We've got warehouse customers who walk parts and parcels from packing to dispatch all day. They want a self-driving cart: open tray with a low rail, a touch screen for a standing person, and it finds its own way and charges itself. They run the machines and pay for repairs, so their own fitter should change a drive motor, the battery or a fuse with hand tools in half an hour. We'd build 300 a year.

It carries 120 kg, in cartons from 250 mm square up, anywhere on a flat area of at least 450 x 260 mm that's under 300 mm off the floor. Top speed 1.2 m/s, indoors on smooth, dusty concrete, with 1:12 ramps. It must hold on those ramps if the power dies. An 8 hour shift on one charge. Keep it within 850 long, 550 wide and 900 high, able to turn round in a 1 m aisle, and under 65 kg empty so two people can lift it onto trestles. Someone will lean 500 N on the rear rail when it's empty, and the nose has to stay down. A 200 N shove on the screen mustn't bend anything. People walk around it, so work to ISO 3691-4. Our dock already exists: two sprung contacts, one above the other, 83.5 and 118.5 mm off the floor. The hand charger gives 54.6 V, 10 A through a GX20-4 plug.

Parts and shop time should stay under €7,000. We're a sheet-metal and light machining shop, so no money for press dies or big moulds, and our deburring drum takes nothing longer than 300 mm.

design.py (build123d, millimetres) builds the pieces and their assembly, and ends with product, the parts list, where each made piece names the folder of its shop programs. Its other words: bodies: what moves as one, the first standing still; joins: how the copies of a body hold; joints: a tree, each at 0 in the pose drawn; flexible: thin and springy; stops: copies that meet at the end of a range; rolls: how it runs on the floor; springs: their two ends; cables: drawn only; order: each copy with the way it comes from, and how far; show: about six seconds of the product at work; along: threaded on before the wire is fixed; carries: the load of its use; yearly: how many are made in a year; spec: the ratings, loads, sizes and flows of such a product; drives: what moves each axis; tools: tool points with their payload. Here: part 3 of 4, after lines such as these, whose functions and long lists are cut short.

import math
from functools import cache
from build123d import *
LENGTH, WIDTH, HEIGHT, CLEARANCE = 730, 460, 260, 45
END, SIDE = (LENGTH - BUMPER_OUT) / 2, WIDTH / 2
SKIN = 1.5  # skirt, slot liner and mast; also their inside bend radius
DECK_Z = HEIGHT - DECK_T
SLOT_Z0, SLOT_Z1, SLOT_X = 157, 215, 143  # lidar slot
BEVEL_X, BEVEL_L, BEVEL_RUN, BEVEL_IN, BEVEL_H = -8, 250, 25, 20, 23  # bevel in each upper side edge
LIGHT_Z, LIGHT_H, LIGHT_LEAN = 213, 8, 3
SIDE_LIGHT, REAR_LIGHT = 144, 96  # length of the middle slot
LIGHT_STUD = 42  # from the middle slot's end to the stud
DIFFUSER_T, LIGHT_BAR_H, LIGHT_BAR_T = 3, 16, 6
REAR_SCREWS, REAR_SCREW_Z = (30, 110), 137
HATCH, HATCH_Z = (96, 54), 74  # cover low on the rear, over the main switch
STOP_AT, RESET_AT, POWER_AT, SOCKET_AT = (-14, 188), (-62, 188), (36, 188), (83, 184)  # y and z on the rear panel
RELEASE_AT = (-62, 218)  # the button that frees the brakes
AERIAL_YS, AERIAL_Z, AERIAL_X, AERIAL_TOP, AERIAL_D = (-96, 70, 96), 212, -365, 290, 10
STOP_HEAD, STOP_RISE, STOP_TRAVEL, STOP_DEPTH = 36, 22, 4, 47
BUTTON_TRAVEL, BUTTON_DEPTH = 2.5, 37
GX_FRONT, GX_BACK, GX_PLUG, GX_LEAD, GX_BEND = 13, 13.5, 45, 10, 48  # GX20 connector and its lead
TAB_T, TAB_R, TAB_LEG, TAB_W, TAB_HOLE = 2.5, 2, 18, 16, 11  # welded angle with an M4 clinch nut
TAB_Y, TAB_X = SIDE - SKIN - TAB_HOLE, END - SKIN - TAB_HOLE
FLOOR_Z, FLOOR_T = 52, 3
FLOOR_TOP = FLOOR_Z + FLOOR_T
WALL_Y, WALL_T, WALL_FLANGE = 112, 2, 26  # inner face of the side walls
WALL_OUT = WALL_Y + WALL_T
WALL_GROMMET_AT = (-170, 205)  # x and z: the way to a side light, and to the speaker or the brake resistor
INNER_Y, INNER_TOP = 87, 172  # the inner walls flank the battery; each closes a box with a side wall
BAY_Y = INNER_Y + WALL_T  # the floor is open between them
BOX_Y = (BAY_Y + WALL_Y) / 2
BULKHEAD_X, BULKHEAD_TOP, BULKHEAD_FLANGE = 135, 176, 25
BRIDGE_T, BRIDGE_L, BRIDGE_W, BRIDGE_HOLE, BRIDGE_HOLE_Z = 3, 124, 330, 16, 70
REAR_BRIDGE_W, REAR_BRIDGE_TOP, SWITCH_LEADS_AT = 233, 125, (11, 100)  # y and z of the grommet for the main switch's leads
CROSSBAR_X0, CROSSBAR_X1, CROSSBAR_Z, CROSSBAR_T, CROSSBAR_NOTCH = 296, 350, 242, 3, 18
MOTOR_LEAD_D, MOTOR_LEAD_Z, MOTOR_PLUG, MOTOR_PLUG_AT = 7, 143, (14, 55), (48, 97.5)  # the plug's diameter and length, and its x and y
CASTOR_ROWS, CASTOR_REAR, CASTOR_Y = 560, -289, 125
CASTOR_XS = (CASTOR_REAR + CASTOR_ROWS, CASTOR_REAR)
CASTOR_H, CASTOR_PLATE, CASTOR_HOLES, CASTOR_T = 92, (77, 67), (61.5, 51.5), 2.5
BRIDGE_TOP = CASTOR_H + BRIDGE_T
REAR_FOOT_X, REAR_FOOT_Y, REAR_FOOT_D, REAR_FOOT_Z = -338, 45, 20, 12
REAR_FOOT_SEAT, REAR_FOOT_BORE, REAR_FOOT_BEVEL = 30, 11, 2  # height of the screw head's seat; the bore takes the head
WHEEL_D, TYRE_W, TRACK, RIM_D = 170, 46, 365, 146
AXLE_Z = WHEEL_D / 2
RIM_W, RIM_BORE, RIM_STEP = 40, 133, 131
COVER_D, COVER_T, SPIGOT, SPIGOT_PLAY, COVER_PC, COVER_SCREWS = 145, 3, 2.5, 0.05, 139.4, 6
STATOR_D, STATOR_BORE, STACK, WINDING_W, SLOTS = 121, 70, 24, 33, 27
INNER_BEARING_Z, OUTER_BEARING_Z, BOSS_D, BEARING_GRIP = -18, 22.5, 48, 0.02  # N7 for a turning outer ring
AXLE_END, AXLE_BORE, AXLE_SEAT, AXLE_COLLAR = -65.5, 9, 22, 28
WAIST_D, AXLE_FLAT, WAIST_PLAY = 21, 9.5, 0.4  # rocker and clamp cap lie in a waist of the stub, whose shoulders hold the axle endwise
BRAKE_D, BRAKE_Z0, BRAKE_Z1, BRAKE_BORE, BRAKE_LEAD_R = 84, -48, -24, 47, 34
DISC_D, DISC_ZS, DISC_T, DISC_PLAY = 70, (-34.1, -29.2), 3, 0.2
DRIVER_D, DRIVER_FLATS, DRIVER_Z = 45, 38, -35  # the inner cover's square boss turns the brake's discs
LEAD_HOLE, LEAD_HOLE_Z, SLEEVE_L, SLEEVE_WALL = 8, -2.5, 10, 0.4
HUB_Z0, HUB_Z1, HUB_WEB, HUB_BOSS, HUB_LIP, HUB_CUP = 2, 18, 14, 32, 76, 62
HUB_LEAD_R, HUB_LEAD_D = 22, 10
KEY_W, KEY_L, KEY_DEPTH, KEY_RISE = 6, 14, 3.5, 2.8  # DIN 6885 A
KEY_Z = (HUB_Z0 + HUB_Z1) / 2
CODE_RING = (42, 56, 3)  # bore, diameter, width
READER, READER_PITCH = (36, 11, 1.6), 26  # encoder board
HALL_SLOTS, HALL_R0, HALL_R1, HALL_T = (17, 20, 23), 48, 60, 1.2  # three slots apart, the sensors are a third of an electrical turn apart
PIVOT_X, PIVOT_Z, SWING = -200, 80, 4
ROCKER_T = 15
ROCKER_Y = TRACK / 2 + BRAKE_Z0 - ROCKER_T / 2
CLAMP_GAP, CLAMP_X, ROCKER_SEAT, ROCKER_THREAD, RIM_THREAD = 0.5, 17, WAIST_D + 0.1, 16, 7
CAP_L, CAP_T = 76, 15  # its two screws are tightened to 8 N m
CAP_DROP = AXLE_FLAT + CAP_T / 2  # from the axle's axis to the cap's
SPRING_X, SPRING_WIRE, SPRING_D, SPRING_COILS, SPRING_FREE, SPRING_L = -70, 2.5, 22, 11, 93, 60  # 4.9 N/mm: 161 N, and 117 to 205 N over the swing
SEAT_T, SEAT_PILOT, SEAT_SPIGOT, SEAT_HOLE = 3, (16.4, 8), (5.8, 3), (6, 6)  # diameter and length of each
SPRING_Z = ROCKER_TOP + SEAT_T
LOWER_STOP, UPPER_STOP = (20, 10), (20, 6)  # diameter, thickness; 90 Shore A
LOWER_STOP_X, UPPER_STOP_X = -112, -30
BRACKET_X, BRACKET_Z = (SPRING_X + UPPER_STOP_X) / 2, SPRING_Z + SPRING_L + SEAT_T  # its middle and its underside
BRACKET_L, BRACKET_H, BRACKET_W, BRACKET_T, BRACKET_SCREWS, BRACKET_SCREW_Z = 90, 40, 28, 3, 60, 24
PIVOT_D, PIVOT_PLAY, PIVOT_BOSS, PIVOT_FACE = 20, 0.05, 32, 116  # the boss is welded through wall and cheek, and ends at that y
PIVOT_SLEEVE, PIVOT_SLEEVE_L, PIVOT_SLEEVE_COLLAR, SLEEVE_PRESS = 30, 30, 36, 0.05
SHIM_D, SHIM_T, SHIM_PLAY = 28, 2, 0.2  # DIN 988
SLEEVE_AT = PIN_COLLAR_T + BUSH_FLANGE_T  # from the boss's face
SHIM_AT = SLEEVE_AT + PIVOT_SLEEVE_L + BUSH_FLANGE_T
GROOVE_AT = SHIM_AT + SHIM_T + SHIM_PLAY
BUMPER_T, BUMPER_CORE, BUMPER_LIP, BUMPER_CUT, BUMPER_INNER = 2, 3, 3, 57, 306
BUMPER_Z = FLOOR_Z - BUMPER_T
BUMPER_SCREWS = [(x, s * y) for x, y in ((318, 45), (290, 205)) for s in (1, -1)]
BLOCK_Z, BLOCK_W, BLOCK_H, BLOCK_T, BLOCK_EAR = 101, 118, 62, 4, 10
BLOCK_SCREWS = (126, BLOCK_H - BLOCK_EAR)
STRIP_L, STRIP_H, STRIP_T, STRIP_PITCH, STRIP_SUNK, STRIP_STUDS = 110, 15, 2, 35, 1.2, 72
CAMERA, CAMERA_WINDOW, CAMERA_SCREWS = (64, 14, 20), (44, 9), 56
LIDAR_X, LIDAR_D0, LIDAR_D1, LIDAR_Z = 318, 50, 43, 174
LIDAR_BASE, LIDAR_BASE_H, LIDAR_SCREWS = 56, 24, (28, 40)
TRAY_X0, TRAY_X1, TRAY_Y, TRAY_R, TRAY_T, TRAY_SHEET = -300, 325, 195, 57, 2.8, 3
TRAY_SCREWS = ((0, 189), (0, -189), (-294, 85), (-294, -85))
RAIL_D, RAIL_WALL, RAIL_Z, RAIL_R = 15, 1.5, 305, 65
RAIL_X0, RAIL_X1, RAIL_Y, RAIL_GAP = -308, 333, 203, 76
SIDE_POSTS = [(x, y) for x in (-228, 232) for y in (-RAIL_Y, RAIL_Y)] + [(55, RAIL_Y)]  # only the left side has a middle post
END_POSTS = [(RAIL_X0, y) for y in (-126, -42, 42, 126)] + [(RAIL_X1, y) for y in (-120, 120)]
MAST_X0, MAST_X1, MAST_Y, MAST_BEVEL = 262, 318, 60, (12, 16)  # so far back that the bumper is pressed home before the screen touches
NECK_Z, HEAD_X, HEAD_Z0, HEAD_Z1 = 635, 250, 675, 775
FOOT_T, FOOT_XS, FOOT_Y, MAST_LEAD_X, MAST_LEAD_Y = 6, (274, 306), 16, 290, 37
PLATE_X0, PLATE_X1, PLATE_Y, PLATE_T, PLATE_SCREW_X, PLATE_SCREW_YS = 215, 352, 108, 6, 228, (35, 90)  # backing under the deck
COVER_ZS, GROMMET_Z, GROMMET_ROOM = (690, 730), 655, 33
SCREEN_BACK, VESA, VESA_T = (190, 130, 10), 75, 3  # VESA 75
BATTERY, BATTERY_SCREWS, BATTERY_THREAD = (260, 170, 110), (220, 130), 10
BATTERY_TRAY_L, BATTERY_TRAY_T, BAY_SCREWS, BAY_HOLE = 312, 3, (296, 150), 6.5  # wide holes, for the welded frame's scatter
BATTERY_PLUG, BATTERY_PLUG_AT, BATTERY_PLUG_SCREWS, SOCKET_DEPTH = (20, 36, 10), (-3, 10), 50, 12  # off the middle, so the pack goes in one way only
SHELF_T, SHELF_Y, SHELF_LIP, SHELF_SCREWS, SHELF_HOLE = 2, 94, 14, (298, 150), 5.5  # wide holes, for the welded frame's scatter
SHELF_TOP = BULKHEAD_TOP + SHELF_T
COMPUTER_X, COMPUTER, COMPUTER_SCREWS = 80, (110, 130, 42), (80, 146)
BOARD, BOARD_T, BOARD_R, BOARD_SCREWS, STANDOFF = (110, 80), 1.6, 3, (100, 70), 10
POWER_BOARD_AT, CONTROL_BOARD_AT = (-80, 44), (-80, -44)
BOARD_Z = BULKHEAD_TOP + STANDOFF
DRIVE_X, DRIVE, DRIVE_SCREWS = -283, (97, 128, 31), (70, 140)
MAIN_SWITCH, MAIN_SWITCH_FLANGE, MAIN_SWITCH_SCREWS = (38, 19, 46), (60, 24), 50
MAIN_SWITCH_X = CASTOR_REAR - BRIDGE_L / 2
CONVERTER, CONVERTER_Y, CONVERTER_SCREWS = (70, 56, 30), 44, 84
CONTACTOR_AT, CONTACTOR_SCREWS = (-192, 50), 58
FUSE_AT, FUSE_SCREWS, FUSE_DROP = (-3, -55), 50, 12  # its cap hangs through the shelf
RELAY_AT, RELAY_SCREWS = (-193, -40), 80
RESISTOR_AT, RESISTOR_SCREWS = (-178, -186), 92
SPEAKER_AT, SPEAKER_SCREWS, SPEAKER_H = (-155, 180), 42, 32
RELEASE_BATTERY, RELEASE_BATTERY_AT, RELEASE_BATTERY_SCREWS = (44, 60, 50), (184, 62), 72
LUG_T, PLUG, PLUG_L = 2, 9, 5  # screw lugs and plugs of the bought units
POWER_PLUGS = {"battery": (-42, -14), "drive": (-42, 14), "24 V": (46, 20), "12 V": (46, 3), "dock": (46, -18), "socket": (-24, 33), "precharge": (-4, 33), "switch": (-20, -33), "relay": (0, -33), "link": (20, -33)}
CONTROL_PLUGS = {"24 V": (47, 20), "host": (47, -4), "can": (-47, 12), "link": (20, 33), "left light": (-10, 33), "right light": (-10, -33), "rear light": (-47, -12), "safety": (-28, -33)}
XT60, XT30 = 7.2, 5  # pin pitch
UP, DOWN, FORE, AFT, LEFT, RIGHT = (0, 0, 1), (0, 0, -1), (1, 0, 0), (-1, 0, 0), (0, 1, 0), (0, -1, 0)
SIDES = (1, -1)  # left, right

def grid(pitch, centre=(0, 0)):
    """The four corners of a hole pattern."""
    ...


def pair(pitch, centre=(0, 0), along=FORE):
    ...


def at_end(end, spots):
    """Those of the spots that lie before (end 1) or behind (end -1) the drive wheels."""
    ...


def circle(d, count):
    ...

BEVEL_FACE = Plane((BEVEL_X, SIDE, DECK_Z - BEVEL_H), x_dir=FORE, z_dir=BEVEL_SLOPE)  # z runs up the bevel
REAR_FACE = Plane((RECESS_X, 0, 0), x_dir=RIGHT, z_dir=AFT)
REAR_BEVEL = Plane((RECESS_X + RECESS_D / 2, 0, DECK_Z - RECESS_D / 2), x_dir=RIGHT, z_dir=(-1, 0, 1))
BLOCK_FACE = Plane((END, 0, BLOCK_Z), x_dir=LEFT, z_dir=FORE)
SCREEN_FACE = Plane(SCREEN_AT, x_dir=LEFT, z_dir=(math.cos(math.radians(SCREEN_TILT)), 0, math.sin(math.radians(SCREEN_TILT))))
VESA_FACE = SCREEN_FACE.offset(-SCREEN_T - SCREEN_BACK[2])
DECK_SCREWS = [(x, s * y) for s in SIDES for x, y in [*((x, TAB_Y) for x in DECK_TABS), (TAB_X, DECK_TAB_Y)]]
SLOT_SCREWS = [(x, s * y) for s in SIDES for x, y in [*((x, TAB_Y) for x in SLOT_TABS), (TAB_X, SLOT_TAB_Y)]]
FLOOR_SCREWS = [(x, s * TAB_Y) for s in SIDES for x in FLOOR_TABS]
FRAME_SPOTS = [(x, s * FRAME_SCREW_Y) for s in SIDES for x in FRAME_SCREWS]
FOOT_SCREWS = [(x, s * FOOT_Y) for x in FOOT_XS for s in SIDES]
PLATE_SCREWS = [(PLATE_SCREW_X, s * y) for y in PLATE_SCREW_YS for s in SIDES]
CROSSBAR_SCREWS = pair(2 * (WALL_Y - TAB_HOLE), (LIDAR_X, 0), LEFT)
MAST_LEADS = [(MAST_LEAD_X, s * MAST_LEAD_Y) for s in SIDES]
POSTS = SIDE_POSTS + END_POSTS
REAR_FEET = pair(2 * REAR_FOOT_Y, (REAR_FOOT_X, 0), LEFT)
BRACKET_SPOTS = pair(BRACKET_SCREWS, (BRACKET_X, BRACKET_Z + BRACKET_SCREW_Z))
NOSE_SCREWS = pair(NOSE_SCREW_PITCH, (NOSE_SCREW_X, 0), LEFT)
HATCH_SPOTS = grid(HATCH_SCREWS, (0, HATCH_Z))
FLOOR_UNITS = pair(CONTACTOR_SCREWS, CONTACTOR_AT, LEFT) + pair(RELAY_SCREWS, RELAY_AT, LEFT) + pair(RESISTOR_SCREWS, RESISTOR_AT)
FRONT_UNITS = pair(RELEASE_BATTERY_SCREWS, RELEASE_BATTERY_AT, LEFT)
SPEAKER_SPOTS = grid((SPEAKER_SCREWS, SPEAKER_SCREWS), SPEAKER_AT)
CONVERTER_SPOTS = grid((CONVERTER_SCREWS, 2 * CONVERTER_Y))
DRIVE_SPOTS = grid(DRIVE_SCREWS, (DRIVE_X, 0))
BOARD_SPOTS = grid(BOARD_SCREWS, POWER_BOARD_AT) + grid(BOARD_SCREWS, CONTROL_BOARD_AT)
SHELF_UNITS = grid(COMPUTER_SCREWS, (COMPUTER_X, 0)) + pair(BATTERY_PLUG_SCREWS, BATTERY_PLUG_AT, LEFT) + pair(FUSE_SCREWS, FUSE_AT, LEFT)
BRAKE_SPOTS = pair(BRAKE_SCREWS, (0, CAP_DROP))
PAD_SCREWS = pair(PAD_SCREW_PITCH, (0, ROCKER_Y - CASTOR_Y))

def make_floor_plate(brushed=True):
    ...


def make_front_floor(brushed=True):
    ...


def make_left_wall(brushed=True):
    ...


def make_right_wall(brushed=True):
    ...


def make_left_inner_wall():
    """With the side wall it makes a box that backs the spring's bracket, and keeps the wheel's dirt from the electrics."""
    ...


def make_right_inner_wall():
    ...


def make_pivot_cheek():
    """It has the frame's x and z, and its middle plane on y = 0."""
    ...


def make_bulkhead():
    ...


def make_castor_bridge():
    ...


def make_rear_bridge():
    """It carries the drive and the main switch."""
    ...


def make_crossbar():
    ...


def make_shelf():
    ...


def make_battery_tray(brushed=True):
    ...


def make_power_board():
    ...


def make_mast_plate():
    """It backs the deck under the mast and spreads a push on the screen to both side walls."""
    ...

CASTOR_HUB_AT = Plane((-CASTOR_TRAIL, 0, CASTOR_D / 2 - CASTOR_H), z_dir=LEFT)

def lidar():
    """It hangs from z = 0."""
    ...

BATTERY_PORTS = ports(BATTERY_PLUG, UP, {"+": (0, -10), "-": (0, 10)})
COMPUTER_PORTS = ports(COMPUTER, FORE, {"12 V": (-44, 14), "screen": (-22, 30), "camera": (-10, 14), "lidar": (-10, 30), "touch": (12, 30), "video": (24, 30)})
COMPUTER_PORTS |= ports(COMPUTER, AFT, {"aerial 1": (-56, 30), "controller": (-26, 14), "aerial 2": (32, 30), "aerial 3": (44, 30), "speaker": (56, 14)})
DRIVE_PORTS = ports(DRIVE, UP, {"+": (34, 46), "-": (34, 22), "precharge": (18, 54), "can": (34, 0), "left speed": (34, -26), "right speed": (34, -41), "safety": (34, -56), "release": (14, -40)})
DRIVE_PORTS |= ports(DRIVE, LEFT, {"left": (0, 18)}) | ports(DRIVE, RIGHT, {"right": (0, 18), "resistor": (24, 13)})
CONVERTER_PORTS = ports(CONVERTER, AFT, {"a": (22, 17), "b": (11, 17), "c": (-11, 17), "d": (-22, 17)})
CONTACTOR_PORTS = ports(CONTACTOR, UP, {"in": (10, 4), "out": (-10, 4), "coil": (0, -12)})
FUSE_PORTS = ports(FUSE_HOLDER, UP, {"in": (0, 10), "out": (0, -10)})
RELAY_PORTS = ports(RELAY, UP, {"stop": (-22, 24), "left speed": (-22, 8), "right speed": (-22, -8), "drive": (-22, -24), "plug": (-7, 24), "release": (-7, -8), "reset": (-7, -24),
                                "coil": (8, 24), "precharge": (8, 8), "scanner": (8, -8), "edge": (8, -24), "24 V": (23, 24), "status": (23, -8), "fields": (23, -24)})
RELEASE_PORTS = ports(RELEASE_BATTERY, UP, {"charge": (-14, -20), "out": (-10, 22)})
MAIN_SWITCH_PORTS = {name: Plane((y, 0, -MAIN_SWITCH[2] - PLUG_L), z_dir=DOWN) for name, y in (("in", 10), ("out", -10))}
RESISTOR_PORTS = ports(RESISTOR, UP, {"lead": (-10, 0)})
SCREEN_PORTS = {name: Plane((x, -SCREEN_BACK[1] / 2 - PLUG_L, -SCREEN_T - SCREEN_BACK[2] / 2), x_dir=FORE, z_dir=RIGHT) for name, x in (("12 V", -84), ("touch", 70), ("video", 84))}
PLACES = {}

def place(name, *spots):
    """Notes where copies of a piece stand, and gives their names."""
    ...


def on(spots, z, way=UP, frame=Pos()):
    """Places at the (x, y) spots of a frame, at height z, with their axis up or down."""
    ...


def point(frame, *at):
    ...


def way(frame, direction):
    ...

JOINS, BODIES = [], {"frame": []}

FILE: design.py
def join(kind, host, copies):
    JOINS.extend([copy, host, kind] for copy in copies)
    return copies


def put(copies, source=UP, travel=30):
    return {"put": copies, "from": list(source), "travel": travel}


def group(name, *steps):
    return {"group": name, "steps": list(steps)}


def tab_at(hole, inward, facing):
    return Plane(Vector(hole) - Vector(inward) * TAB_HOLE, x_dir=inward, z_dir=facing)


def tabs(host, planes, source):
    """Steps that press a nut into each tab and weld the tab on."""
    steps = []
    for plane in planes:
        [tab] = join("weld", host, place("Tab", plane))
        nut = join("press", tab, place("Clinch nut M4", *on([(TAB_HOLE, 0)], -TAB_T, DOWN, plane.location)))
        steps += [group(tab.lower(), put([tab]), put(nut, way(plane.location, DOWN), 8)), put([f"@{tab.lower()}"], source, 30)]
    return steps


HERE, ABOUT = Pos(), Rot(0, 0, 180)
ORDER = []


# Frame: tenons locate the pieces, stitch welds join them
[FRONT_FLOOR, FLOOR] = FLOORS = place("Front floor", HERE) + place("Floor plate", HERE)
BRIDGE_AT = Pos(CASTOR_XS[0], 0)
BRIDGES = place("Castor bridge", BRIDGE_AT) + place("Rear bridge", HERE)
BULKHEADS = place("Bulkhead", HERE, ABOUT)
INNER_WALLS = place("Left inner wall", HERE) + place("Right inner wall", HERE)
WALLS = place("Left wall", HERE) + place("Right wall", HERE)
CHEEKS = join("weld", FLOOR, place("Pivot cheek", *on(pair(INNER_Y + BAY_Y, along=LEFT), 0)))
PIVOT_AT = [Plane((PIVOT_X, s * PIVOT_FACE, PIVOT_Z), x_dir=FORE, z_dir=(0, s, 0)).location for s in SIDES]
BOSSES = place("Pivot boss", *PIVOT_AT)
for floor, bridge, bulkhead in zip(FLOORS, BRIDGES, BULKHEADS):
    join("weld", floor, [bridge, bulkhead, *INNER_WALLS, *WALLS])
for wall, inner_wall, cheek, boss in zip(WALLS, INNER_WALLS, CHEEKS, BOSSES):
    join("weld", wall, [*BRIDGES, *BULKHEADS, inner_wall, boss])
    join("weld", inner_wall, BULKHEADS)
    join("weld", cheek, [BRIDGES[1], BULKHEADS[1], boss])
MAIN_SWITCH_AT = Plane((MAIN_SWITCH_X, 0, HATCH_Z), x_dir=RIGHT, z_dir=AFT).location
FLOOR_NUTS = join("press", FLOOR, [nut for m, spots in ((4, FLOOR_UNITS), (3, SPEAKER_SPOTS)) for nut in place(f"Clinch nut M{m}", *on(spots, FLOOR_Z, DOWN))])
FRONT_NUTS = join("press", FRONT_FLOOR, place("Clinch nut M4", *on(FRONT_UNITS, FLOOR_Z, DOWN)))
BUMPER_NUTS = join("press", FRONT_FLOOR, place("Clinch nut M4", *on(BUMPER_SCREWS, FLOOR_TOP)))
REAR_FOOT_NUTS = join("press", FLOOR, place("Clinch nut M6", *on(REAR_FEET, FLOOR_TOP)))
BAY_NUTS = [join("press", floor, place("Clinch nut M5", *on(at_end(end, grid(BAY_SCREWS)), FLOOR_TOP))) for floor, end in zip(FLOORS, SIDES)]
CASTOR_NUTS = join("press", BRIDGES[0], place("Clinch nut M6", *on([p for s in SIDES for p in grid(CASTOR_HOLES, (0, s * CASTOR_Y))], BRIDGE_TOP, UP, BRIDGE_AT)))
CONVERTER_NUTS = join("press", BRIDGES[0], place("Clinch nut M4", *on(CONVERTER_SPOTS, CASTOR_H, DOWN, BRIDGE_AT)))
DRIVE_NUTS = join("press", BRIDGES[1], place("Clinch nut M4", *on(DRIVE_SPOTS, REAR_BRIDGE_TOP - BRIDGE_T, DOWN)))
SWITCH_NUTS = join("press", BRIDGES[1], place("Clinch nut M3", *on(pair(MAIN_SWITCH_SCREWS), -BRIDGE_T, DOWN, MAIN_SWITCH_AT)))
BRACKET_NUTS = [join("press", wall, place("Clinch nut M6", *(Plane((x, s * WALL_Y, z), z_dir=(0, -s, 0)) for x, z in BRACKET_SPOTS))) for wall, s in zip(WALLS, SIDES)]
WALL_NUTS = [join("press", wall, place("Floating nut M5", *on([p for p in FRAME_SPOTS if p[1] * s > 0], DECK_Z - WALL_T, DOWN))) for wall, s in zip(WALLS, SIDES)]
SHELF_NUTS = [join("press", bulkhead, place("Clinch nut M4", *on(grid(SHELF_SCREWS)[:2], BULKHEAD_TOP - WALL_T, DOWN, at))) for bulkhead, at in zip(BULKHEADS, (HERE, ABOUT))]
ORDER += [group("front bridge", put(BRIDGES[:1]), put(CASTOR_NUTS), put(CONVERTER_NUTS, DOWN)), group("rear bridge", put(BRIDGES[1:]), put(DRIVE_NUTS, DOWN), put(SWITCH_NUTS, FORE)),
          *(group(f"{end} bulkhead", put([bulkhead]), put(nuts, DOWN)) for end, bulkhead, nuts in zip(("front", "rear"), BULKHEADS, SHELF_NUTS)),
          *(group(f"{side} wall", put([wall]), put(nuts, DOWN), put(side_nuts, (0, -s, 0)), *tabs(wall, [tab_at((*spot, CROSSBAR_Z), (0, -s, 0), UP)], (0, -s, 0)))
            for side, s, wall, nuts, side_nuts, spot in zip(("left", "right"), SIDES, WALLS, WALL_NUTS, BRACKET_NUTS, CROSSBAR_SCREWS)),
          group("front floor", put([FRONT_FLOOR]), put(FRONT_NUTS, DOWN, 10), put(BUMPER_NUTS + BAY_NUTS[0], UP, 10), put(["@front bridge"], UP, 130), put(["@front bulkhead"], UP, 130)),
          put([FLOOR]), put(FLOOR_NUTS, DOWN, 10), put(BAY_NUTS[1] + REAR_FOOT_NUTS, UP, 10), put(CHEEKS, UP, 10), put(["@rear bridge"], UP, 130), put(["@rear bulkhead"], UP, 130),
          put(INNER_WALLS, UP, 130), put(["@front floor"], FORE, 40), put(["@left wall"], UP, 220), put(["@right wall"], UP, 220), *(put([boss], (0, s, 0), 40) for boss, s in zip(BOSSES, SIDES)),
          put(join("snap", BRIDGES[1], place("Frame grommet", Plane((CASTOR_REAR + BRIDGE_L / 2, *SWITCH_LEADS_AT), z_dir=FORE))), FORE, 15),
          put(join("snap", BULKHEADS[1], place("Bulkhead grommet", *on(pair(2 * BOX_Y, (0, MOTOR_LEAD_Z)), -BULKHEAD_X - WALL_T, DOWN, Plane.YZ.location))), AFT, 15),
          *(put(join("snap", wall, place("Wall grommet", Plane((WALL_GROMMET_AT[0], s * WALL_OUT, WALL_GROMMET_AT[1]), z_dir=(0, s, 0)))), (0, s, 0), 15) for wall, s in zip(WALLS, SIDES))]

# Wheels: a braked outer-rotor hub motor is clamped in each rocker's nose; with its plug parted and two screws out, it drops from the robot
MODULES, MOTORS_IN = {}, []

for side, s, turn, pivot, boss in zip(("left", "right"), SIDES, (HERE, ABOUT), PIVOT_AT, BOSSES):
    hub = turn * Plane((0, TRACK / 2, AXLE_Z), x_dir=FORE, z_dir=LEFT).location
    pad_at = Pos(CASTOR_REAR, s * CASTOR_Y, CASTOR_H) * turn
    out, back = way(hub, UP), way(hub, DOWN)
    m = {name: place(name, hub)[0] for name in ("Axle", "Stator", "Windings", "Hall board", "Magnet ring", "Rim", "Tyre", "Inner cover", "Outer cover", "Brake")}
    discs = place("Brake disc", *(hub * Pos(0, 0, z) for z in DISC_ZS))
    [m["Stator hub"]] = place("Stator hub", hub * Rot(0, 0, 90))
    [key] = place("Key", hub * Plane((0, AXLE_SEAT / 2 - KEY_DEPTH, KEY_Z), x_dir=UP, z_dir=LEFT).location)
    [sleeve] = join("glue", m["Axle"], place("Lead sleeve", hub * Plane((0, AXLE_BORE / 2, LEAD_HOLE_Z), z_dir=LEFT).location))
    [hub_sleeve] = join("glue", m["Stator hub"], place("Hub sleeve", hub * Pos(0, HUB_LEAD_R, HUB_Z0)))
    [gland] = join("press", m["Axle"], place("Axle grommet", hub * Pos(0, 0, AXLE_END)))
    [plug] = place("Motor plug", Plane((MOTOR_PLUG_AT[0], s * MOTOR_PLUG_AT[1], AXLE_Z), z_dir=FORE))
    [clip] = place("Circlip", hub * Pos(0, 0, HUB_Z1 + 0.05))
    [reader] = place("Encoder board", hub * Pos(0, -HUB_LEAD_R, HUB_WEB))
    reader_screws = place("Screw M3x8", *on(pair(READER_PITCH, (0, -HUB_LEAD_R)), HUB_WEB + READER[2], UP, hub))
    inner_rings, outer_rings = (place(f"Thin bearing {name}", hub * Pos(0, 0, INNER_BEARING_Z)) + place(f"Bearing {name}", hub * Pos(0, 0, OUTER_BEARING_Z)) for name in ("inner ring", "outer ring"))
    [seal] = place("Shaft seal", hub * Pos(0, 0, DRIVER_Z))
    [code_ring] = place("Code ring", hub * Pos(0, 0, OUTER_BEARING_Z - CODE_RING[2]))
    cover_screws = [place("Screw M3x8", *on(circle(COVER_PC, COVER_SCREWS), k * (RIM_W / 2 + COVER_T), (0, 0, k), hub)) for k in SIDES]
    [rocker] = place("Rocker", Pos(0, s * ROCKER_Y))
    [cap] = place("Clamp cap", turn * Pos(0, ROCKER_Y, AXLE_Z - CAP_DROP))
    cap_screws = place("Cap screw M6x30", *on(pair(2 * CLAMP_X, (0, ROCKER_Y)), AXLE_Z - AXLE_FLAT - CAP_T, DOWN, turn))
    brake_screws = place("Screw M5x20", *on(BRAKE_SPOTS, BRAKE_Z0 - ROCKER_T, DOWN, hub))
    [pivot_pin] = join("press", boss, place("Pivot pin", pivot))
    [pivot_sleeve] = join("press", rocker, place("Pivot sleeve", pivot * Pos(0, 0, SLEEVE_AT)))
    bushes = join("press", pivot_sleeve, place("Pivot bush", pivot * Pos(0, 0, SLEEVE_AT) * Rot(180, 0, 0), pivot * Pos(0, 0, SLEEVE_AT + PIVOT_SLEEVE_L)))
    shim = place("Shim ring", pivot * Pos(0, 0, SHIM_AT + SHIM_PLAY / 2))
    pin_clip = join("snap", pivot_pin, place("Pivot circlip", pivot * Pos(0, 0, GROOVE_AT + 0.05)))
    [pad] = place("Castor pad", pad_at)
    pad_screws = place("Sunk screw M6x20", *on(PAD_SCREWS, 0, DOWN, pad_at))
    spring_at = Pos(SPRING_X, s * ROCKER_Y, SPRING_Z)
    [spring], seats = place("Spring", spring_at), place("Spring seat", spring_at * Pos(0, 0, -SEAT_T), spring_at * Pos(0, 0, SPRING_L + SEAT_T) * Rot(180, 0, 0))
    [bracket] = place("Spring bracket", Pos(BRACKET_X, s * WALL_OUT, BRACKET_Z) * turn)
    bracket_screws = place("Screw M6x10", *(Plane((x, s * (WALL_OUT + BRACKET_T), z), z_dir=out) for x, z in BRACKET_SPOTS))
    [upper_stop] = join("glue", bracket, place("Upper stop", Pos(UPPER_STOP_X, s * ROCKER_Y, BRACKET_Z - UPPER_STOP[1])))
    [lower_stop] = join("glue", FLOOR, place("Lower stop", Pos(LOWER_STOP_X, s * ROCKER_Y, FLOOR_TOP)))
    join("press", m["Axle"], [m["Stator hub"]])
    join("snap", m["Axle"], [clip])
    join("glue", m["Stator hub"], [m["Stator"]])
    join("glue", m["Rim"], [m["Magnet ring"], m["Tyre"]])
    join("glue", m["Outer cover"], [code_ring])
    join("press", m["Inner cover"], [outer_rings[0], seal])
    join("press", m["Outer cover"], [outer_rings[1]])
    BODIES[f"{side} rocker"] = [rocker, pivot_sleeve, *bushes, pad, *pad_screws, seats[0], cap, *cap_screws, *brake_screws, key, sleeve, hub_sleeve, gland, plug, clip, reader, *reader_screws, *inner_rings,
                                *(m[n] for n in ("Axle", "Stator hub", "Stator", "Windings", "Hall board", "Brake"))]
    BODIES[f"{side} wheel"] = [*(m[n] for n in ("Rim", "Magnet ring", "Tyre", "Inner cover", "Outer cover")), *discs, *outer_rings, seal, code_ring, *sum(cover_screws, [])]
    ORDER += [
        group(f"{side} stator", put([m["Stator hub"]]), put([hub_sleeve], out, 15), put([m["Stator"], m["Windings"], m["Hall board"]], back, 40), put([reader], out), put(reader_screws, out, 12)),
        group(f"{side} inner cover", put([m["Inner cover"]]), put([inner_rings[0], outer_rings[0]], out, 15), put([seal], back, 10)),
        group(f"{side} outer cover", put([m["Outer cover"]]), put([inner_rings[1], outer_rings[1]], back, 15), put([code_ring], back, 10)),
        group(f"{side} rotor", put([m["Rim"]]), put([m["Magnet ring"]], back, 40), put([m["Tyre"]], out, 50)),
        group(f"{side} motor", put([m["Axle"]]), put([key, sleeve], DOWN, 10), put([f"@{side} stator"], out, 50), put([clip], out, 20), put([f"@{side} inner cover"], back, 60),
              put([f"@{side} rotor"], out, 60), put(cover_screws[1], back, 12), put([f"@{side} outer cover"], out, 25), put(cover_screws[0], out, 12),
              put([m["Brake"], *discs], back, 45), put([cap], DOWN, 40), put(brake_screws, back, 25), put([gland], back, 15)),
        group(f"{side} rocker", put([rocker]), put([pivot_sleeve], out, 25), put(bushes[:1], back, 15), put(bushes[1:], out, 15), put([pad], DOWN, 15), put(pad_screws, DOWN, 25)),
        group(f"{side} bracket", put([bracket]), put([upper_stop], DOWN, 10)),
        put([pivot_pin], out, 30), put([lower_stop], UP, 20), put([f"@{side} rocker"], out, 130), put(shim, out, 10), put(pin_clip, out, 10),
        put(seats[:1], UP, 10), put([spring], UP, 15), put(seats[1:], UP, 15), {"put": [f"@{side} bracket"], "path": [[0, 0, 10], [0, s * 120, 0]]}, put(bracket_screws, out, 15)]
    MOTORS_IN += [put([f"@{side} motor"], DOWN, 140), put(cap_screws, DOWN, 50), put([plug], DOWN, 60)]
    MODULES[side] = m | {"hub": hub, "pivot": pivot, "rocker": rocker, "lower": lower_stop, "upper": upper_stop, "spring": spring, "spring at": spring_at}

CASTOR_AT, CASTOR_ON = {}, {}
for end, x in zip(("front", "rear"), CASTOR_XS):
    for side, s in zip(("left", "right"), SIDES):
        name, at = f"{end} {side} castor", Pos(x, s * CASTOR_Y, CASTOR_H) * ABOUT
        CASTOR_AT[name], CASTOR_ON[name] = at, "frame" if end == "front" else f"{side} rocker"
        plate, BODIES[name], BODIES[f"{name} wheel"] = place("Castor plate", at), place("Castor fork", at), place("Castor wheel", at * CASTOR_HUB_AT.location)
        screws = place("Screw M6x10", *on(grid(CASTOR_HOLES), -CASTOR_T, DOWN, at))
        BODIES[CASTOR_ON[name]] += plate + screws
        ORDER += [put(plate + BODIES[name] + BODIES[f"{name} wheel"], DOWN, 100), put(screws, DOWN, 110)]

# Bumper: its plate is screwed under the floor; a touch anywhere along the edge, or a broken lead, opens the stop circuit
[BUMPER_PLATE] = place("Bumper plate", HERE)
ORDER += [group("bumper", put([BUMPER_PLATE]), put(join("glue", BUMPER_PLATE, place("Bumper", HERE)), FORE, 110)), put(["@bumper"], DOWN, 60),
          put(place("Screw M4x8", *on(BUMPER_SCREWS, BUMPER_Z, DOWN)), DOWN, 12),
          put(place("Rear foot", *on(REAR_FEET, REAR_FOOT_Z)), DOWN, 50), put(place("Cap screw M6x30", *on(REAR_FEET, REAR_FOOT_SEAT, DOWN)), DOWN, 50)]

# Switchgear, drive and converters
UNIT_AT = {"Battery": Pos(0, 0, FLOOR_Z), "Battery plug": Pos(*BATTERY_PLUG_AT, SHELF_TOP), "Main fuse": Pos(*FUSE_AT, SHELF_TOP), "Release battery": Pos(*RELEASE_BATTERY_AT, FLOOR_TOP),
           "Contactor": Pos(*CONTACTOR_AT, FLOOR_TOP), "Safety relay": Pos(*RELAY_AT, FLOOR_TOP),
           "Brake resistor": Pos(*RESISTOR_AT, FLOOR_TOP), "Speaker": Pos(*SPEAKER_AT, FLOOR_TOP), "Servo drive": Pos(DRIVE_X, 0, REAR_BRIDGE_TOP), "Main switch": MAIN_SWITCH_AT,
           "Converter 24 V": Pos(CASTOR_XS[0], CONVERTER_Y, BRIDGE_TOP), "Converter 12 V": Pos(CASTOR_XS[0], -CONVERTER_Y, BRIDGE_TOP), "Computer": Pos(COMPUTER_X, 0, SHELF_TOP),
           "Power board": Pos(*POWER_BOARD_AT, BOARD_Z), "Control board": Pos(*CONTROL_BOARD_AT, BOARD_Z), "Lidar": Pos(LIDAR_X, 0, CROSSBAR_Z)}
UNITS = {name: place(name, at)[0] for name, at in UNIT_AT.items()}
UNIT_SCREWS = on(FLOOR_UNITS + FRONT_UNITS, FLOOR_TOP + LUG_T) + on(DRIVE_SPOTS, REAR_BRIDGE_TOP + LUG_T) + on(CONVERTER_SPOTS, BRIDGE_TOP + LUG_T, UP, BRIDGE_AT)
ORDER += [put([UNITS["Main switch"]], AFT, 60), put(place("Screw M3x8", *on(pair(MAIN_SWITCH_SCREWS), LUG_T, UP, MAIN_SWITCH_AT)), AFT, 12),
          put([UNITS[name] for name in ("Contactor", "Release battery", "Safety relay", "Brake resistor", "Speaker", "Servo drive")], UP, 210), put([UNITS["Converter 24 V"], UNITS["Converter 12 V"]], UP, 70),
          put(place("Screw M4x8", *UNIT_SCREWS) + place("Screw M3x8", *on(SPEAKER_SPOTS, FLOOR_TOP + LUG_T)), UP, 12)]

# Shelf with the computer, the two boards, the battery's plug and the main fuse
[SHELF] = place("Shelf", HERE)
ORDER += [group("shelf", put([SHELF]), put(join("press", SHELF, place("Standoff M3", *on(BOARD_SPOTS, BULKHEAD_TOP)) + place("Clinch nut M4", *on(SHELF_UNITS, BULKHEAD_TOP, DOWN))), DOWN, 15),
                put([UNITS[name] for name in ("Computer", "Power board", "Control board", "Battery plug", "Main fuse")], UP, 40),
                put(place("Screw M3x8", *on(BOARD_SPOTS, BOARD_Z + BOARD_T)) + place("Screw M4x8", *on(SHELF_UNITS, SHELF_TOP + LUG_T)), UP, 12)),
          put(["@shelf"], UP, 90), put(place("Screw M4x8", *on(grid(SHELF_SCREWS), SHELF_TOP)), UP, 12)]

# Slot liner
[SLOT_FLOOR] = place("Slot floor", HERE)
ORDER += [group("slot liner", put([SLOT_FLOOR]), put(join("press", SLOT_FLOOR, place("Clinch nut M4", *on(NOSE_SCREWS, SLOT_Z0 - SKIN, DOWN))), DOWN, 10), put(join("weld", SLOT_FLOOR, place("Slot wall", HERE))),
                put(place("Screw M4x8", *on(NOSE_SCREWS, SLOT_Z0)), UP, 12)), put(["@slot liner"], FORE, 230)]


def light(panel, face, length, kind):
    """Steps that put a light behind a panel; the face's z points inward."""
    spots, inward = pair(length + 2 * LIGHT_STUD), way(face, UP)
    return [put(join("weld", panel, place("Weld stud", *on(spots, 0, UP, face))), inward, 10), put(place(f"{kind} diffuser", face), inward, 15),
            put(place(f"{kind} light bar", face * Pos(0, 0, DIFFUSER_T)), inward, 15), put(place("Lock nut M3", *on(spots, DIFFUSER_T + LUG_T, UP, face)), inward, 10)]


# Skirt halves: each is welded up with its bevel, its half of the slot's roof and eleven tabs
LIGHT_AT = {}
for side, s in zip(("left", "right"), SIDES):
    [skirt] = place(f"{side.title()} skirt", HERE)
    inward, turn = (0, -s, 0), Pos(BEVEL_X, 0) * (HERE if s > 0 else ABOUT) * Pos(-BEVEL_X, 0)
    mine = lambda spots: [(x, y) for x, y in spots if y * s > 0]
    seats = [tab_at((x, y, z), AFT if x == TAB_X else inward, facing) for spots, z, facing in ((DECK_SCREWS, DECK_Z, UP), (SLOT_SCREWS, SLOT_Z0 - SKIN, UP), (FLOOR_SCREWS, FLOOR_TOP, DOWN)) for x, y in mine(spots)]
    roof = Pos(0, 0, SLOT_Z1) if s > 0 else Pos(0, 0, SLOT_Z1 + SKIN) * Rot(180, 0, 0)
    LIGHT_AT[side] = Plane((BEVEL_X, s * (SIDE - SKIN), LIGHT_Z), x_dir=FORE, z_dir=inward).location
    ORDER += [group(f"{side} skirt", put([skirt]), put(join("weld", skirt, place("Bevel", turn * BEVEL_FACE.location))), put(join("weld", skirt, place("Slot roof", roof)), inward, 30),
                    *tabs(skirt, seats, inward),
                    put(join("press", skirt, place("Clinch nut M3", *on([p for p in grid(BLOCK_SCREWS) if p[0] * s > 0], -SKIN, DOWN, BLOCK_FACE.location))), AFT, 10),
                    put(join("press", skirt, place("Clinch nut M3", *on([p for p in HATCH_SPOTS if p[0] * s > 0], SKIN - END, UP, Plane.YZ.location))), FORE, 10),
                    *light(skirt, LIGHT_AT[side], SIDE_LIGHT, "Side")),
              put([f"@{side} skirt"], (0, s, 0), 240)]
ORDER += [put(place("Screw M4x8", *on(FLOOR_SCREWS, FLOOR_Z, DOWN)), DOWN, 12), put(place("Screw M4x8", *on(SLOT_SCREWS, SLOT_Z0)), UP, 110),
          put(place("Rear cover", Plane((-END, 0, HATCH_Z), x_dir=RIGHT, z_dir=AFT)), AFT, 20), put(place("Screw M3x6", *on(HATCH_SPOTS, -END - SKIN, DOWN, Plane.YZ.location)), AFT, 12)]

# The lidar hangs from a crossbar that lifts out with it
[CROSSBAR], CROSSBAR_TOP = place("Crossbar", HERE), CROSSBAR_Z + CROSSBAR_T
ORDER += [group("lidar", put([CROSSBAR]), put([UNITS["Lidar"], *place("Lidar window", UNIT_AT["Lidar"])], DOWN, 15),
                put(place("Screw M3x8", *on(grid(LIDAR_SCREWS, (LIDAR_X, 0)), CROSSBAR_TOP)), UP, 12)),
          put(["@lidar"], UP, 90), put(place("Screw M4x8", *on(CROSSBAR_SCREWS, CROSSBAR_TOP)), UP, 12), *MOTORS_IN]

# Rear panel with the controls, the charging socket and the aerials
[REAR_PANEL] = place("Rear panel", HERE)
on_panel = lambda y, z: REAR_FACE.location * Pos(-y, z)
REAR_SPOTS = [(s * y, REAR_SCREW_Z) for s in SIDES for y in REAR_SCREWS]
LIGHT_AT["rear"] = REAR_BEVEL.location * Pos(0, 0, -SKIN) * Rot(180, 0, 0)
CONTROL_AT = {"emergency stop": on_panel(*STOP_AT), "power button": on_panel(*POWER_AT), "reset button": on_panel(*RESET_AT), "release button": on_panel(*RELEASE_AT)}
SOCKET = on_panel(*SOCKET_AT) * Pos(0, 0, -SKIN)
AERIALS = [on_panel(y, AERIAL_Z) for y in AERIAL_YS]
CONTROLS = {name: place(name.capitalize(), at)[0] for name, at in CONTROL_AT.items()}
BODIES |= {name: place(f"{name.capitalize()} head", at) for name, at in CONTROL_AT.items()}
ORDER += [group("rear panel", put([REAR_PANEL]), put(join("press", REAR_PANEL, place("Clinch nut M4", *on(REAR_SPOTS, 2 * SKIN - END, UP, Plane.YZ.location))), FORE, 10),
                put(join("press", REAR_PANEL, place("Clinch nut M4", *on(TRAY_SCREWS[2:], DECK_Z - SKIN, DOWN))), DOWN, 10), *light(REAR_PANEL, LIGHT_AT["rear"], REAR_LIGHT, "Rear"),
                *(put([CONTROLS[name], *BODIES[name]], AFT, 45) for name in CONTROLS), put(place("Aerial", *AERIALS), AFT, 20), put(place("Charging socket", SOCKET), FORE, 20),
                put([place(f"{name.capitalize()} nut", at)[0] for name, at in CONTROL_AT.items()] + place("Aerial nut", *AERIALS), FORE, 42), put(place("Charging socket nut", SOCKET), AFT, 15),
                put(place("Emergency stop contacts", CONTROL_AT["emergency stop"]), FORE, 15)),
          put(["@rear panel"], UP, 140), put(place("Screw M4x8", *on(REAR_SPOTS, -END, DOWN, Plane.YZ.location)), AFT, 12)]

# Charging contacts and the depth camera between them
BLOCK = BLOCK_FACE.location
STRIP_Z, STRIP_SPOTS = BLOCK_T - STRIP_SUNK, grid((STRIP_STUDS, STRIP_PITCH))
TERMINAL_AT = {"+": BLOCK * Plane((STRIP_STUDS / 2, STRIP_PITCH / 2, -3.2), x_dir=AFT, z_dir=DOWN).location, "-": BLOCK * Plane((-STRIP_STUDS / 2, -STRIP_PITCH / 2, -3.2), x_dir=FORE, z_dir=DOWN).location}
STRIPS = place("Contact strip", *on(pair(STRIP_PITCH, along=LEFT), STRIP_Z, UP, BLOCK))
for k, strip in enumerate(STRIPS):
    studs = join("press", strip, place("Stud M4x16", *on(STRIP_SPOTS[k::2], STRIP_Z + STRIP_T, DOWN, BLOCK)))
    ORDER += [group(f"strip {k + 1}", put([strip]), put(studs, FORE, 20))]
ORDER += [group("contact block", put(place("Contact block", BLOCK)), put(["@strip 1"], FORE, 20), put(["@strip 2"], FORE, 20), put(place("Nut M4", *on(STRIP_SPOTS[::3], 0, DOWN, BLOCK)), AFT, 15),
                put(place("Ring terminal", *TERMINAL_AT.values()), AFT, 15), put(place("Lock nut M4", *on(STRIP_SPOTS[1:3], 0, DOWN, BLOCK), *(at * Pos(0, 0, 1) for at in TERMINAL_AT.values())), AFT, 15),
                put(place("Depth camera", BLOCK), AFT, 15), put(place("Sunk screw M3x10", *on(pair(CAMERA_SCREWS), BLOCK_T, UP, BLOCK)), FORE, 12)),
          put(["@contact block"], FORE, 30), put(place("Screw M3x8", *on(grid(BLOCK_SCREWS), BLOCK_T, UP, BLOCK)), FORE, 12)]

# Deck with the rail and the mast, then the tray and the screen
[DECK], [RAIL], [MAST], [TRAY] = place("Deck", HERE), place("Rail", Pos(0, 0, RAIL_Z)), place("Mast", HERE), place("Tray", Pos(0, 0, HEIGHT))
RAIL_POSTS = join("weld", RAIL, place("Rail post", *on(SIDE_POSTS, HEIGHT), *(at * Rot(0, 0, 90) for at in on(END_POSTS, HEIGHT))))
COVER_SPOTS = [(s * (MAST_Y - SKIN - TAB_HOLE), z) for z in COVER_ZS for s in SIDES]
ORDER += [group("rail", put([RAIL]), put(RAIL_POSTS, DOWN, 15), *(put(join("press", RAIL, place("Rail plug", Plane((RAIL_X1, s * RAIL_GAP, RAIL_Z), z_dir=(0, -s, 0)))), (0, -s, 0), 15) for s in SIDES)),
          group("mast", put([MAST]), put(join("weld", MAST, place("Mast foot", HERE)), DOWN, 15), put(join("weld", MAST, place("Screen plate", VESA_FACE)), way(VESA_FACE.location, UP), 30),
                *tabs(MAST, [tab_at((HEAD_X + SKIN, y, z), RIGHT if y > 0 else LEFT, AFT) for y, z in COVER_SPOTS], AFT),
                put(join("weld", MAST, place("Mast back", Plane((MAST_X0, 0, HEIGHT), x_dir=LEFT, z_dir=FORE))), AFT, 20), put(join("snap", MAST, place("Grommet", Plane((MAST_X1, 0, GROMMET_Z), z_dir=FORE))), FORE, 10)),
          group("deck", put([DECK]), put(["@rail"], UP, 20), put(place("Sunk screw M5x16", *on(POSTS, DECK_Z, DOWN)), DOWN, 20), put(join("glue", DECK, place("Mast boot", Pos(0, 0, HEIGHT))), UP, 70),
                put(join("snap", DECK, place("Deck grommet", *on(MAST_LEADS, DECK_Z, DOWN))), DOWN, 20), put(place("Mast plate", HERE), DOWN, 15), put(place("Sunk screw M5x12", *on(PLATE_SCREWS, HEIGHT)), UP, 15),
                put(["@mast"], UP, 70), put(place("Sunk screw M6x20", *on(FOOT_SCREWS, DECK_Z - PLATE_T, DOWN)), DOWN, 25)),
          put(["@deck"], UP, 50), put(place("Sunk screw M4x10", *on(DECK_SCREWS, HEIGHT)) + place("Sunk screw M5x12", *on(FRAME_SPOTS, HEIGHT)), UP, 15),
          {"put": [TRAY], "path": [[0, 0, 70], [-80, 0, 0]]},
          put(place("Screw M4x8", *on(TRAY_SCREWS[:2], HEIGHT + TRAY_T)) + place("Screw M4x12", *on(TRAY_SCREWS[2:], HEIGHT + TRAY_T)), UP, 15),
          put(place("Screen", SCREEN_FACE) + place("Screen glass", SCREEN_FACE), way(SCREEN_FACE.location, UP), 30),
          put(place("Screw M4x8", *on(grid((VESA, VESA)), -VESA_T, DOWN, VESA_FACE.location)), way(SCREEN_FACE.location, DOWN), 90),
          put(place("Head cover", HERE), AFT, 30), put(place("Screw M4x8", *on(COVER_SPOTS, HEAD_X, DOWN, Plane.YZ.location)), AFT, 12), put(place("Charging plug", SOCKET), AFT, 20)]

# The battery goes in last, from below
ORDER += [group("battery", put(place("Battery tray", HERE)), put([UNITS["Battery"]]), put(place("Screw M5x10", *on(grid(BATTERY_SCREWS), FLOOR_Z - BATTERY_TRAY_T, DOWN)), DOWN, 15)),
          put(["@battery"], DOWN, 170), put(place("Screw M5x10", *on(grid(BAY_SCREWS), FLOOR_Z - BATTERY_TRAY_T, DOWN)), DOWN, 15)]


# ---------------------------------------------------------------- harness

BEND = 3.1  # bend radius, in cable diameters
RED, BLACK, GREY, ORANGE = "red rubber", "black rubber", "grey rubber", "orange rubber"
UNIT_PORTS = {"Battery plug": BATTERY_PORTS, "Release battery": RELEASE_PORTS, "Contactor": CONTACTOR_PORTS, "Main fuse": FUSE_PORTS, "Safety relay": RELAY_PORTS, "Brake resistor": RESISTOR_PORTS, "Servo drive": DRIVE_PORTS, "Main switch": MAIN_SWITCH_PORTS,
              "Converter 24 V": CONVERTER_PORTS, "Converter 12 V": CONVERTER_PORTS, "Computer": COMPUTER_PORTS,
              "Power board": {name: Plane((*at, BOARD_T)) for name, at in POWER_PLUGS.items()}, "Control board": {name: Plane((*at, BOARD_T)) for name, at in CONTROL_PLUGS.items()}}


def port(owner, name, aside=0):
    """Where a lead leaves a unit; its z points along the lead."""
    return Plane(Pos(0, aside) * UNIT_AT[owner] * UNIT_PORTS[owner][name].location)


def lead(d, finish, start, end, *corners, bodies=("frame", "frame"), moving=0):
    """A cable with rounded corners. A number in place of the first or last corner is the x, y or z that it runs straight out to.

    The last points, as many as moving says, belong to the second body."""
    def straight(plug, to):
        axis = max(range(3), key=lambda i: abs(tuple(plug.z_dir)[i]))
        return plug.origin + plug.z_dir * ((to - tuple(plug.origin)[axis]) / tuple(plug.z_dir)[axis])

    first, *middle, last = corners if len(corners) > 1 else corners * 2
    path = [start.origin, *(Vector(c) if isinstance(c, tuple) else straight(plug, c) for c, plug in ((first, start), *((c, None) for c in middle), (last, end))), end.origin]
    path = [p for p, q in zip(path, path[1:]) if (p - q).length > 0.01] + path[-1:]
    marks = [(path[0], (path[1] - path[0]).normalized())]
    for before, corner, after in zip(path, path[1:], path[2:]):
        a, b = (corner - before).normalized(), (after - corner).normalized()
        half = math.radians(a.get_angle(b)) / 2
        if half > 0.01:
            reach = BEND * d * math.tan(half)
            marks += [(corner - a * reach, a), (corner + (b - a).normalized() * (BEND * d * (1 / math.cos(half) - 1)), (a + b).normalized()), (corner + b * reach, b)]
    marks.append((path[-1], (path[-1] - path[-2]).normalized()))
    return {"d": d, "finish": finish, "through": [[bodies[k >= len(marks) - moving], [round(v, 2) for v in p], [round(v, 3) for v in w]] for k, (p, w) in enumerate(marks)]}


def behind(face, depth):
    return Plane(face * Pos(0, 0, -depth) * Rot(180, 0, 0))


def motor_leads(side):
    """The hybrid cable from the drive, in a loop through the plug into the hollow axle; its cores on to the windings and sensors, and the brake's lead."""
    hub, s, both = MODULES[side]["hub"], 1 if side == "left" else -1, (f"{side} rocker",) * 2
    inside = lambda *at: tuple(point(hub, *at))
    spoke = lambda r, k: Plane(Rot(0, 0, k * 360 / SLOTS) * Plane((r, 0, over_web), z_dir=AFT).location)
    gland, lane, (plug_x, plug_y) = hub * Pos(0, 0, LEAD_HOLE_Z - 12), s * BOX_Y, MOTOR_PLUG_AT
    core, over_web, coil = 2.2, HUB_WEB + 1.7, STATOR_BORE / 2 + 6  # the phases are 1.5 mm2; the fourth core holds the signals
    reader = lambda x: Plane((x, READER[1] / 2 - HUB_LEAD_R, over_web - 0.4), z_dir=LEFT)
    ends = [(i, j, [tuple(spoke(coil - 7, k).origin)], spoke(coil, k), colour) for i, j, k, colour in ((1, 1, 4, "yellow rubber"), (1, -1, 6, "green rubber"), (-1, -1, 8, "blue rubber"))]
    ends += [(-1, 1, [(-20, 14, over_web), (-20, -4, over_web), (3 - READER[0] / 2, -11, over_web - 0.4)], reader(3 - READER[0] / 2), GREY)]
    cores = []
    for i, j, way_on, end, colour in ends:
        x, y = (k * (core + 0.1) / 2 for k in (i, j))
        corners = [(x, y, LEAD_HOLE_Z - y), (x, HUB_LEAD_R + y, LEAD_HOLE_Z - y), (x, HUB_LEAD_R + y, over_web + 1), *way_on]
        cores += [lead(core, colour, Plane(gland * Pos(x, y)), Plane(hub * end.location), *(inside(*p) for p in corners), bodies=both)]
    hall = lead(1.5, GREY, Plane(hub * Pos(0, -HUB_LEAD_R - READER[1] / 2, HUB_WEB + 0.8) * Rot(90, 0, 0)), Plane(hub * Pos(0, -HALL_R0, (WINDING_W + HALL_T) / 2) * Rot(-90, 0, 0)),
                inside(0, -31, HUB_WEB + 0.8), inside(0, 2 - coil, over_web + 1.7), bodies=both)
    brake_lead = lead(3, GREY, Plane((BRAKE_LEAD_R, s * (TRACK / 2 + BRAKE_Z0), AXLE_Z), z_dir=(0, -s, 0)), Plane((plug_x, s * (plug_y + 5.2), AXLE_Z), z_dir=AFT), s * (plug_y + 5.2), BRAKE_LEAD_R, bodies=both)
    loop = (BULKHEAD_X - MOTOR_LEAD_D, lane, MOTOR_LEAD_Z), (BULKHEAD_X - MOTOR_LEAD_D, s * plug_y, AXLE_Z)  # its upper run flexes, and lets the plug hang under the robot
    return [lead(MOTOR_LEAD_D, ORANGE, port("Servo drive", side), Plane(gland * Rot(180, 0, 0)), lane, *loop, s * plug_y, bodies=("frame", both[0]), moving=10), *cores, hall, brake_lead]


SCREEN_END = {name: Plane(SCREEN_FACE.location * plug.location) for name, plug in SCREEN_PORTS.items()}
LIGHT_END = {name: Plane(at * Pos(x, 0, DIFFUSER_T + LIGHT_BAR_T)) for (name, at), x in zip(LIGHT_AT.items(), (-92, -92, 30))}
EDGE_END = Plane((END - BUMPER_LIP, -4, FLOOR_Z + 2), z_dir=(-1, 0, 1))
LIDAR_END = {name: Plane((LIDAR_X - LIDAR_BASE / 2, y, z), z_dir=AFT) for name, y, z in (("data", -10, 230), ("field", -12, 236), ("select", -20, 236))}
SERVICE_LOOP = (168, 202, 125)  # two x and the lowest z of the loop that lets the deck be lifted 200 to pull the screen's plugs

UNDER_DECK = 227  # the screen's leads run forward over the slot's roof, and rise behind the crossbar


def through_wall(s, dx, dz, inner, outer):
    """Two corners in line with a side wall's grommet."""
    return [(WALL_GROMMET_AT[0] + dx, s * y, WALL_GROMMET_AT[1] + dz) for y in (inner, outer)]


def screen_lead(d, socket, plug, y, at_grommet, loop):
    """From the computer in a service loop, up through the mast, out of its grommet, and in a hanging loop to the screen."""
    x, gy, gz, end, start = MAST_LEAD_X, at_grommet[0], GROMMET_Z + at_grommet[1], SCREEN_END[plug], port("Computer", socket)
    (down, up, low), first = SERVICE_LOOP, start.origin.Y
    corners = down, (down, first, low), (up, first, low), (up, first, UNDER_DECK), (240, y, UNDER_DECK)
    cable = lead(d, BLACK, start, Plane((MAST_X1 + 3, gy, gz), z_dir=AFT), *corners, (x, y, UNDER_DECK), (x, y, 560), (x - 2 * at_grommet[1], gy, gz))
    cable["through"] += [["frame", [round(v, 2) for v in p], [round(v, 3) for v in Vector(w).normalized()]] for p, w in (*loop, (end.origin, -end.z_dir))]
    return cable


CABLES = [
    # 48 V
    lead(5, RED, port("Battery plug", "+"), port("Main fuse", "in"), 212),
    lead(5, RED, port("Main fuse", "out"), port("Main switch", "in"), 226, (-30, 0, 226), (-165, 0, 226), (-178, 8, 190), (-178, 8, SWITCH_LEADS_AT[1]), (-250, 8, SWITCH_LEADS_AT[1]), -284),
    lead(5, RED, port("Main switch", "out"), port("Power board", "battery", -XT60 / 2), -280, (-250, 14, SWITCH_LEADS_AT[1]), (-207, 14, SWITCH_LEADS_AT[1]), (-207, 14, 226), 226),
    lead(5, BLACK, port("Battery plug", "-"), port("Power board", "battery", XT60 / 2), 218, (-40, 12, 218), 218),
    lead(5, RED, port("Power board", "drive", XT60 / 2), port("Contactor", "in"), 216),
    lead(5, RED, port("Contactor", "out"), port("Servo drive", "+"), 182),
    lead(5, BLACK, port("Power board", "drive", -XT60 / 2), port("Servo drive", "-"), 228),
    lead(2, RED, port("Power board", "precharge"), port("Servo drive", "precharge"), 236),
    lead(4, GREY, port("Servo drive", "resistor"), port("Brake resistor", "lead"), -86, (-210, -86, 138), (-210, -86, 202), *through_wall(-1, -3, -3, 86, -RESISTOR_AT[1]), 120),
    *motor_leads("left"), *motor_leads("right"),
    lead(4, BLACK, behind(CONTROL_AT["power button"], BUTTON_DEPTH), port("Power board", "switch"), -284, (-262, 4, 236), 236),
    lead(4, BLACK, port("Power board", "24 V"), port("Converter 24 V", "a"), 234, (205, 66, 234), 205),
    lead(4, BLACK, port("Power board", "12 V"), port("Converter 12 V", "c"), 240, (205, -55, 240), 205),
    # charging
    lead(5, BLACK, behind(SOCKET * Pos(-2, 0), GX_BACK), port("Power board", "socket"), -295, (-250, 83, 222), 222),
    lead(3, GREY, behind(SOCKET * Pos(4, 0), GX_BACK), port("Safety relay", "plug"), -305, (-280, 79, 199), 199),
    lead(3.5, RED, Plane(TERMINAL_AT["+"] * Plane((21.8, 0, 2.8), z_dir=FORE).location), port("Power board", "dock", XT30 / 2), 2, (172, 4, 118.5), (172, 4, 234), 234),
    lead(3.5, BLACK, Plane(TERMINAL_AT["-"] * Plane((21.8, 0, 2.8), z_dir=FORE).location), port("Power board", "dock", -XT30 / 2), -1, (318, 0, 64), (190, -2, 68), (182, -2, 228), 228),
    # 24 V and 12 V
    lead(3, GREY, port("Converter 24 V", "b"), port("Control board", "24 V"), 190, (190, 55, 246), 246),
    lead(3, GREY, port("Converter 24 V", "c"), port("Safety relay", "24 V"), 214, (200, 36, 160), (200, 36, 250), 250),
    lead(4, GREY, port("Converter 12 V", "b"), port("Computer", "12 V"), 180, (180, -44, 192)),
    screen_lead(4, "screen", "12 V", -MAST_LEAD_Y, (-4, 0),
                [((335, -19, 656), RIGHT), ((333, -42, 659), RIGHT), ((340, -57, 648), (0.5, -0.3, -1)), ((346, -71, 638), RIGHT), ((341, -84, 652), (-0.5, 0, 1))]),
    # stop circuit
    lead(4, GREY, behind(CONTROL_AT["emergency stop"], STOP_DEPTH), port("Safety relay", "stop"), -262, 188),
    lead(4, GREY, behind(CONTROL_AT["reset button"], BUTTON_DEPTH), port("Safety relay", "reset"), -270, 188),
    lead(3, GREY, port("Safety relay", "coil"), port("Contactor", "coil"), 180),
    lead(4, GREY, port("Safety relay", "drive"), port("Servo drive", "safety"), 176),
    lead(3, GREY, port("Safety relay", "precharge"), port("Power board", "relay"), 206),
    lead(3, GREY, EDGE_END, port("Safety relay", "edge"), (335, -4, 73.5), (196, -4, 73.5), (176, -70, 73.5), (172, -103, 182), (-185, -103, 182), 182),
    lead(4, GREY, LIDAR_END["field"], port("Safety relay", "scanner"), 238, (215, -80, 236), (-150, -80, 236), 236),
    lead(4, GREY, LIDAR_END["select"], port("Safety relay", "fields"), 244, (222, -87, 236), (170, -87, 226), (-150, -87, 226), 226),
    lead(3, GREY, port("Safety relay", "status"), port("Control board", "safety"), 212),
    *(lead(4, GREY, port("Servo drive", f"{side} speed"), port("Safety relay", f"{side} speed"), 176) for side in MODULES),
    # brake release
    lead(3, GREY, port("Converter 24 V", "d"), port("Release battery", "charge"), 220, (220, 22, 132), (208, 44, 132), 132),
    lead(3, GREY, port("Release battery", "out"), behind(CONTROL_AT["release button"] * Pos(0, 3), BUTTON_DEPTH), 150, (174, 103, 182), (-230, 103, 182), (-280, 62, 214), (-280, 0, 214), -280),
    lead(3, GREY, behind(CONTROL_AT["release button"] * Pos(0, -3), BUTTON_DEPTH), port("Servo drive", "release"), -276, (-269, -40, 200), 180),
    lead(3, GREY, behind(CONTROL_AT["release button"] * Pos(4.5, 0), BUTTON_DEPTH), port("Safety relay", "release"), -270, 206),
    # signals
    lead(4, GREY, port("Control board", "can"), port("Servo drive", "can"), 218),
    lead(3, GREY, port("Control board", "link"), port("Power board", "link"), 210),
    lead(4, GREY, port("Control board", "host"), port("Computer", "controller"), 216, (-14, -26, 216), (0, -26, 192)),
    lead(3, GREY, port("Control board", "left light"), LIGHT_END["left"], 230, (-100, 98, 230), *through_wall(1, 3, 3, 98, 150), 150),
    lead(3, GREY, port("Control board", "right light"), LIGHT_END["right"], 222, (-110, -98, 222), *through_wall(-1, 3, 3, 98, 150), -150),
    lead(3, GREY, port("Control board", "rear light"), LIGHT_END["rear"], 232, (-200, -66, 232), (-285, -36, 226), -312),
    lead(4, BLACK, port("Computer", "lidar"), LIDAR_END["data"], 170, 215),
    lead(4, BLACK, port("Computer", "camera"), behind(BLOCK * Pos(-10, 0), CAMERA[2]), 196, 196),
    lead(3, GREY, port("Computer", "speaker"), Plane((*SPEAKER_AT, FLOOR_TOP + SPEAKER_H)), 0, (0, 92, 202), *through_wall(1, -3, -3, 92, SPEAKER_AT[1]), 150),
    lead(2.5, BLACK, behind(AERIALS[0], 10), port("Computer", "aerial 1"), -300, (-270, AERIAL_YS[0], 243), (-10, AERIAL_YS[0], 243), -10),
    lead(2.5, BLACK, behind(AERIALS[1], 10), port("Computer", "aerial 2"), -300, (-270, 92, 243), (-16, 92, 243), -16),
    lead(2.5, BLACK, behind(AERIALS[2], 10), port("Computer", "aerial 3"), -300, (-270, 100, 243), (-6, 100, 243), -6),
    screen_lead(4, "touch", "touch", MAST_LEAD_Y - 4, (0.5, 4), [((337, 14, 655), (0.3, 1, -0.3)), ((344, 50, 645), LEFT)]),
    screen_lead(5, "video", "video", MAST_LEAD_Y + 3, (2, -3), [((339, 16, 644), (0.4, 1, -0.4)), ((349, 52, 635), LEFT)]),
]


def placed(name, piece):
    return [at * piece for at in PLACES[name]]


if __name__ == "__main__":
    lidar_base, lidar_window = lidar()
    assembly = Compound(children=[
        *placed("Floor plate", make_floor_plate()),  # Floor plate
        *placed("Front floor", make_front_floor()),  # Front floor
        *placed("Left wall", make_left_wall()),  # Left wall
        *placed("Right wall", make_right_wall()),  # Right wall
        *placed("Left inner wall", make_left_inner_wall()),  # Left inner wall
        *placed("Right inner wall", make_right_inner_wall()),  # Right inner wall
        *placed("Pivot cheek", make_pivot_cheek()),  # Pivot cheek
        *placed("Bulkhead", make_bulkhead()),  # Bulkhead
        *placed("Castor bridge", make_castor_bridge()),  # Castor bridge
        *placed("Rear bridge", make_rear_bridge()),  # Rear bridge
        *placed("Crossbar", make_crossbar()),  # Crossbar
        *placed("Mast plate", make_mast_plate()),  # Mast plate
        *placed("Shelf", make_shelf()),  # Shelf
        *placed("Battery tray", make_battery_tray()),  # Battery tray
        *placed("Power board", make_power_board()),  # Power board
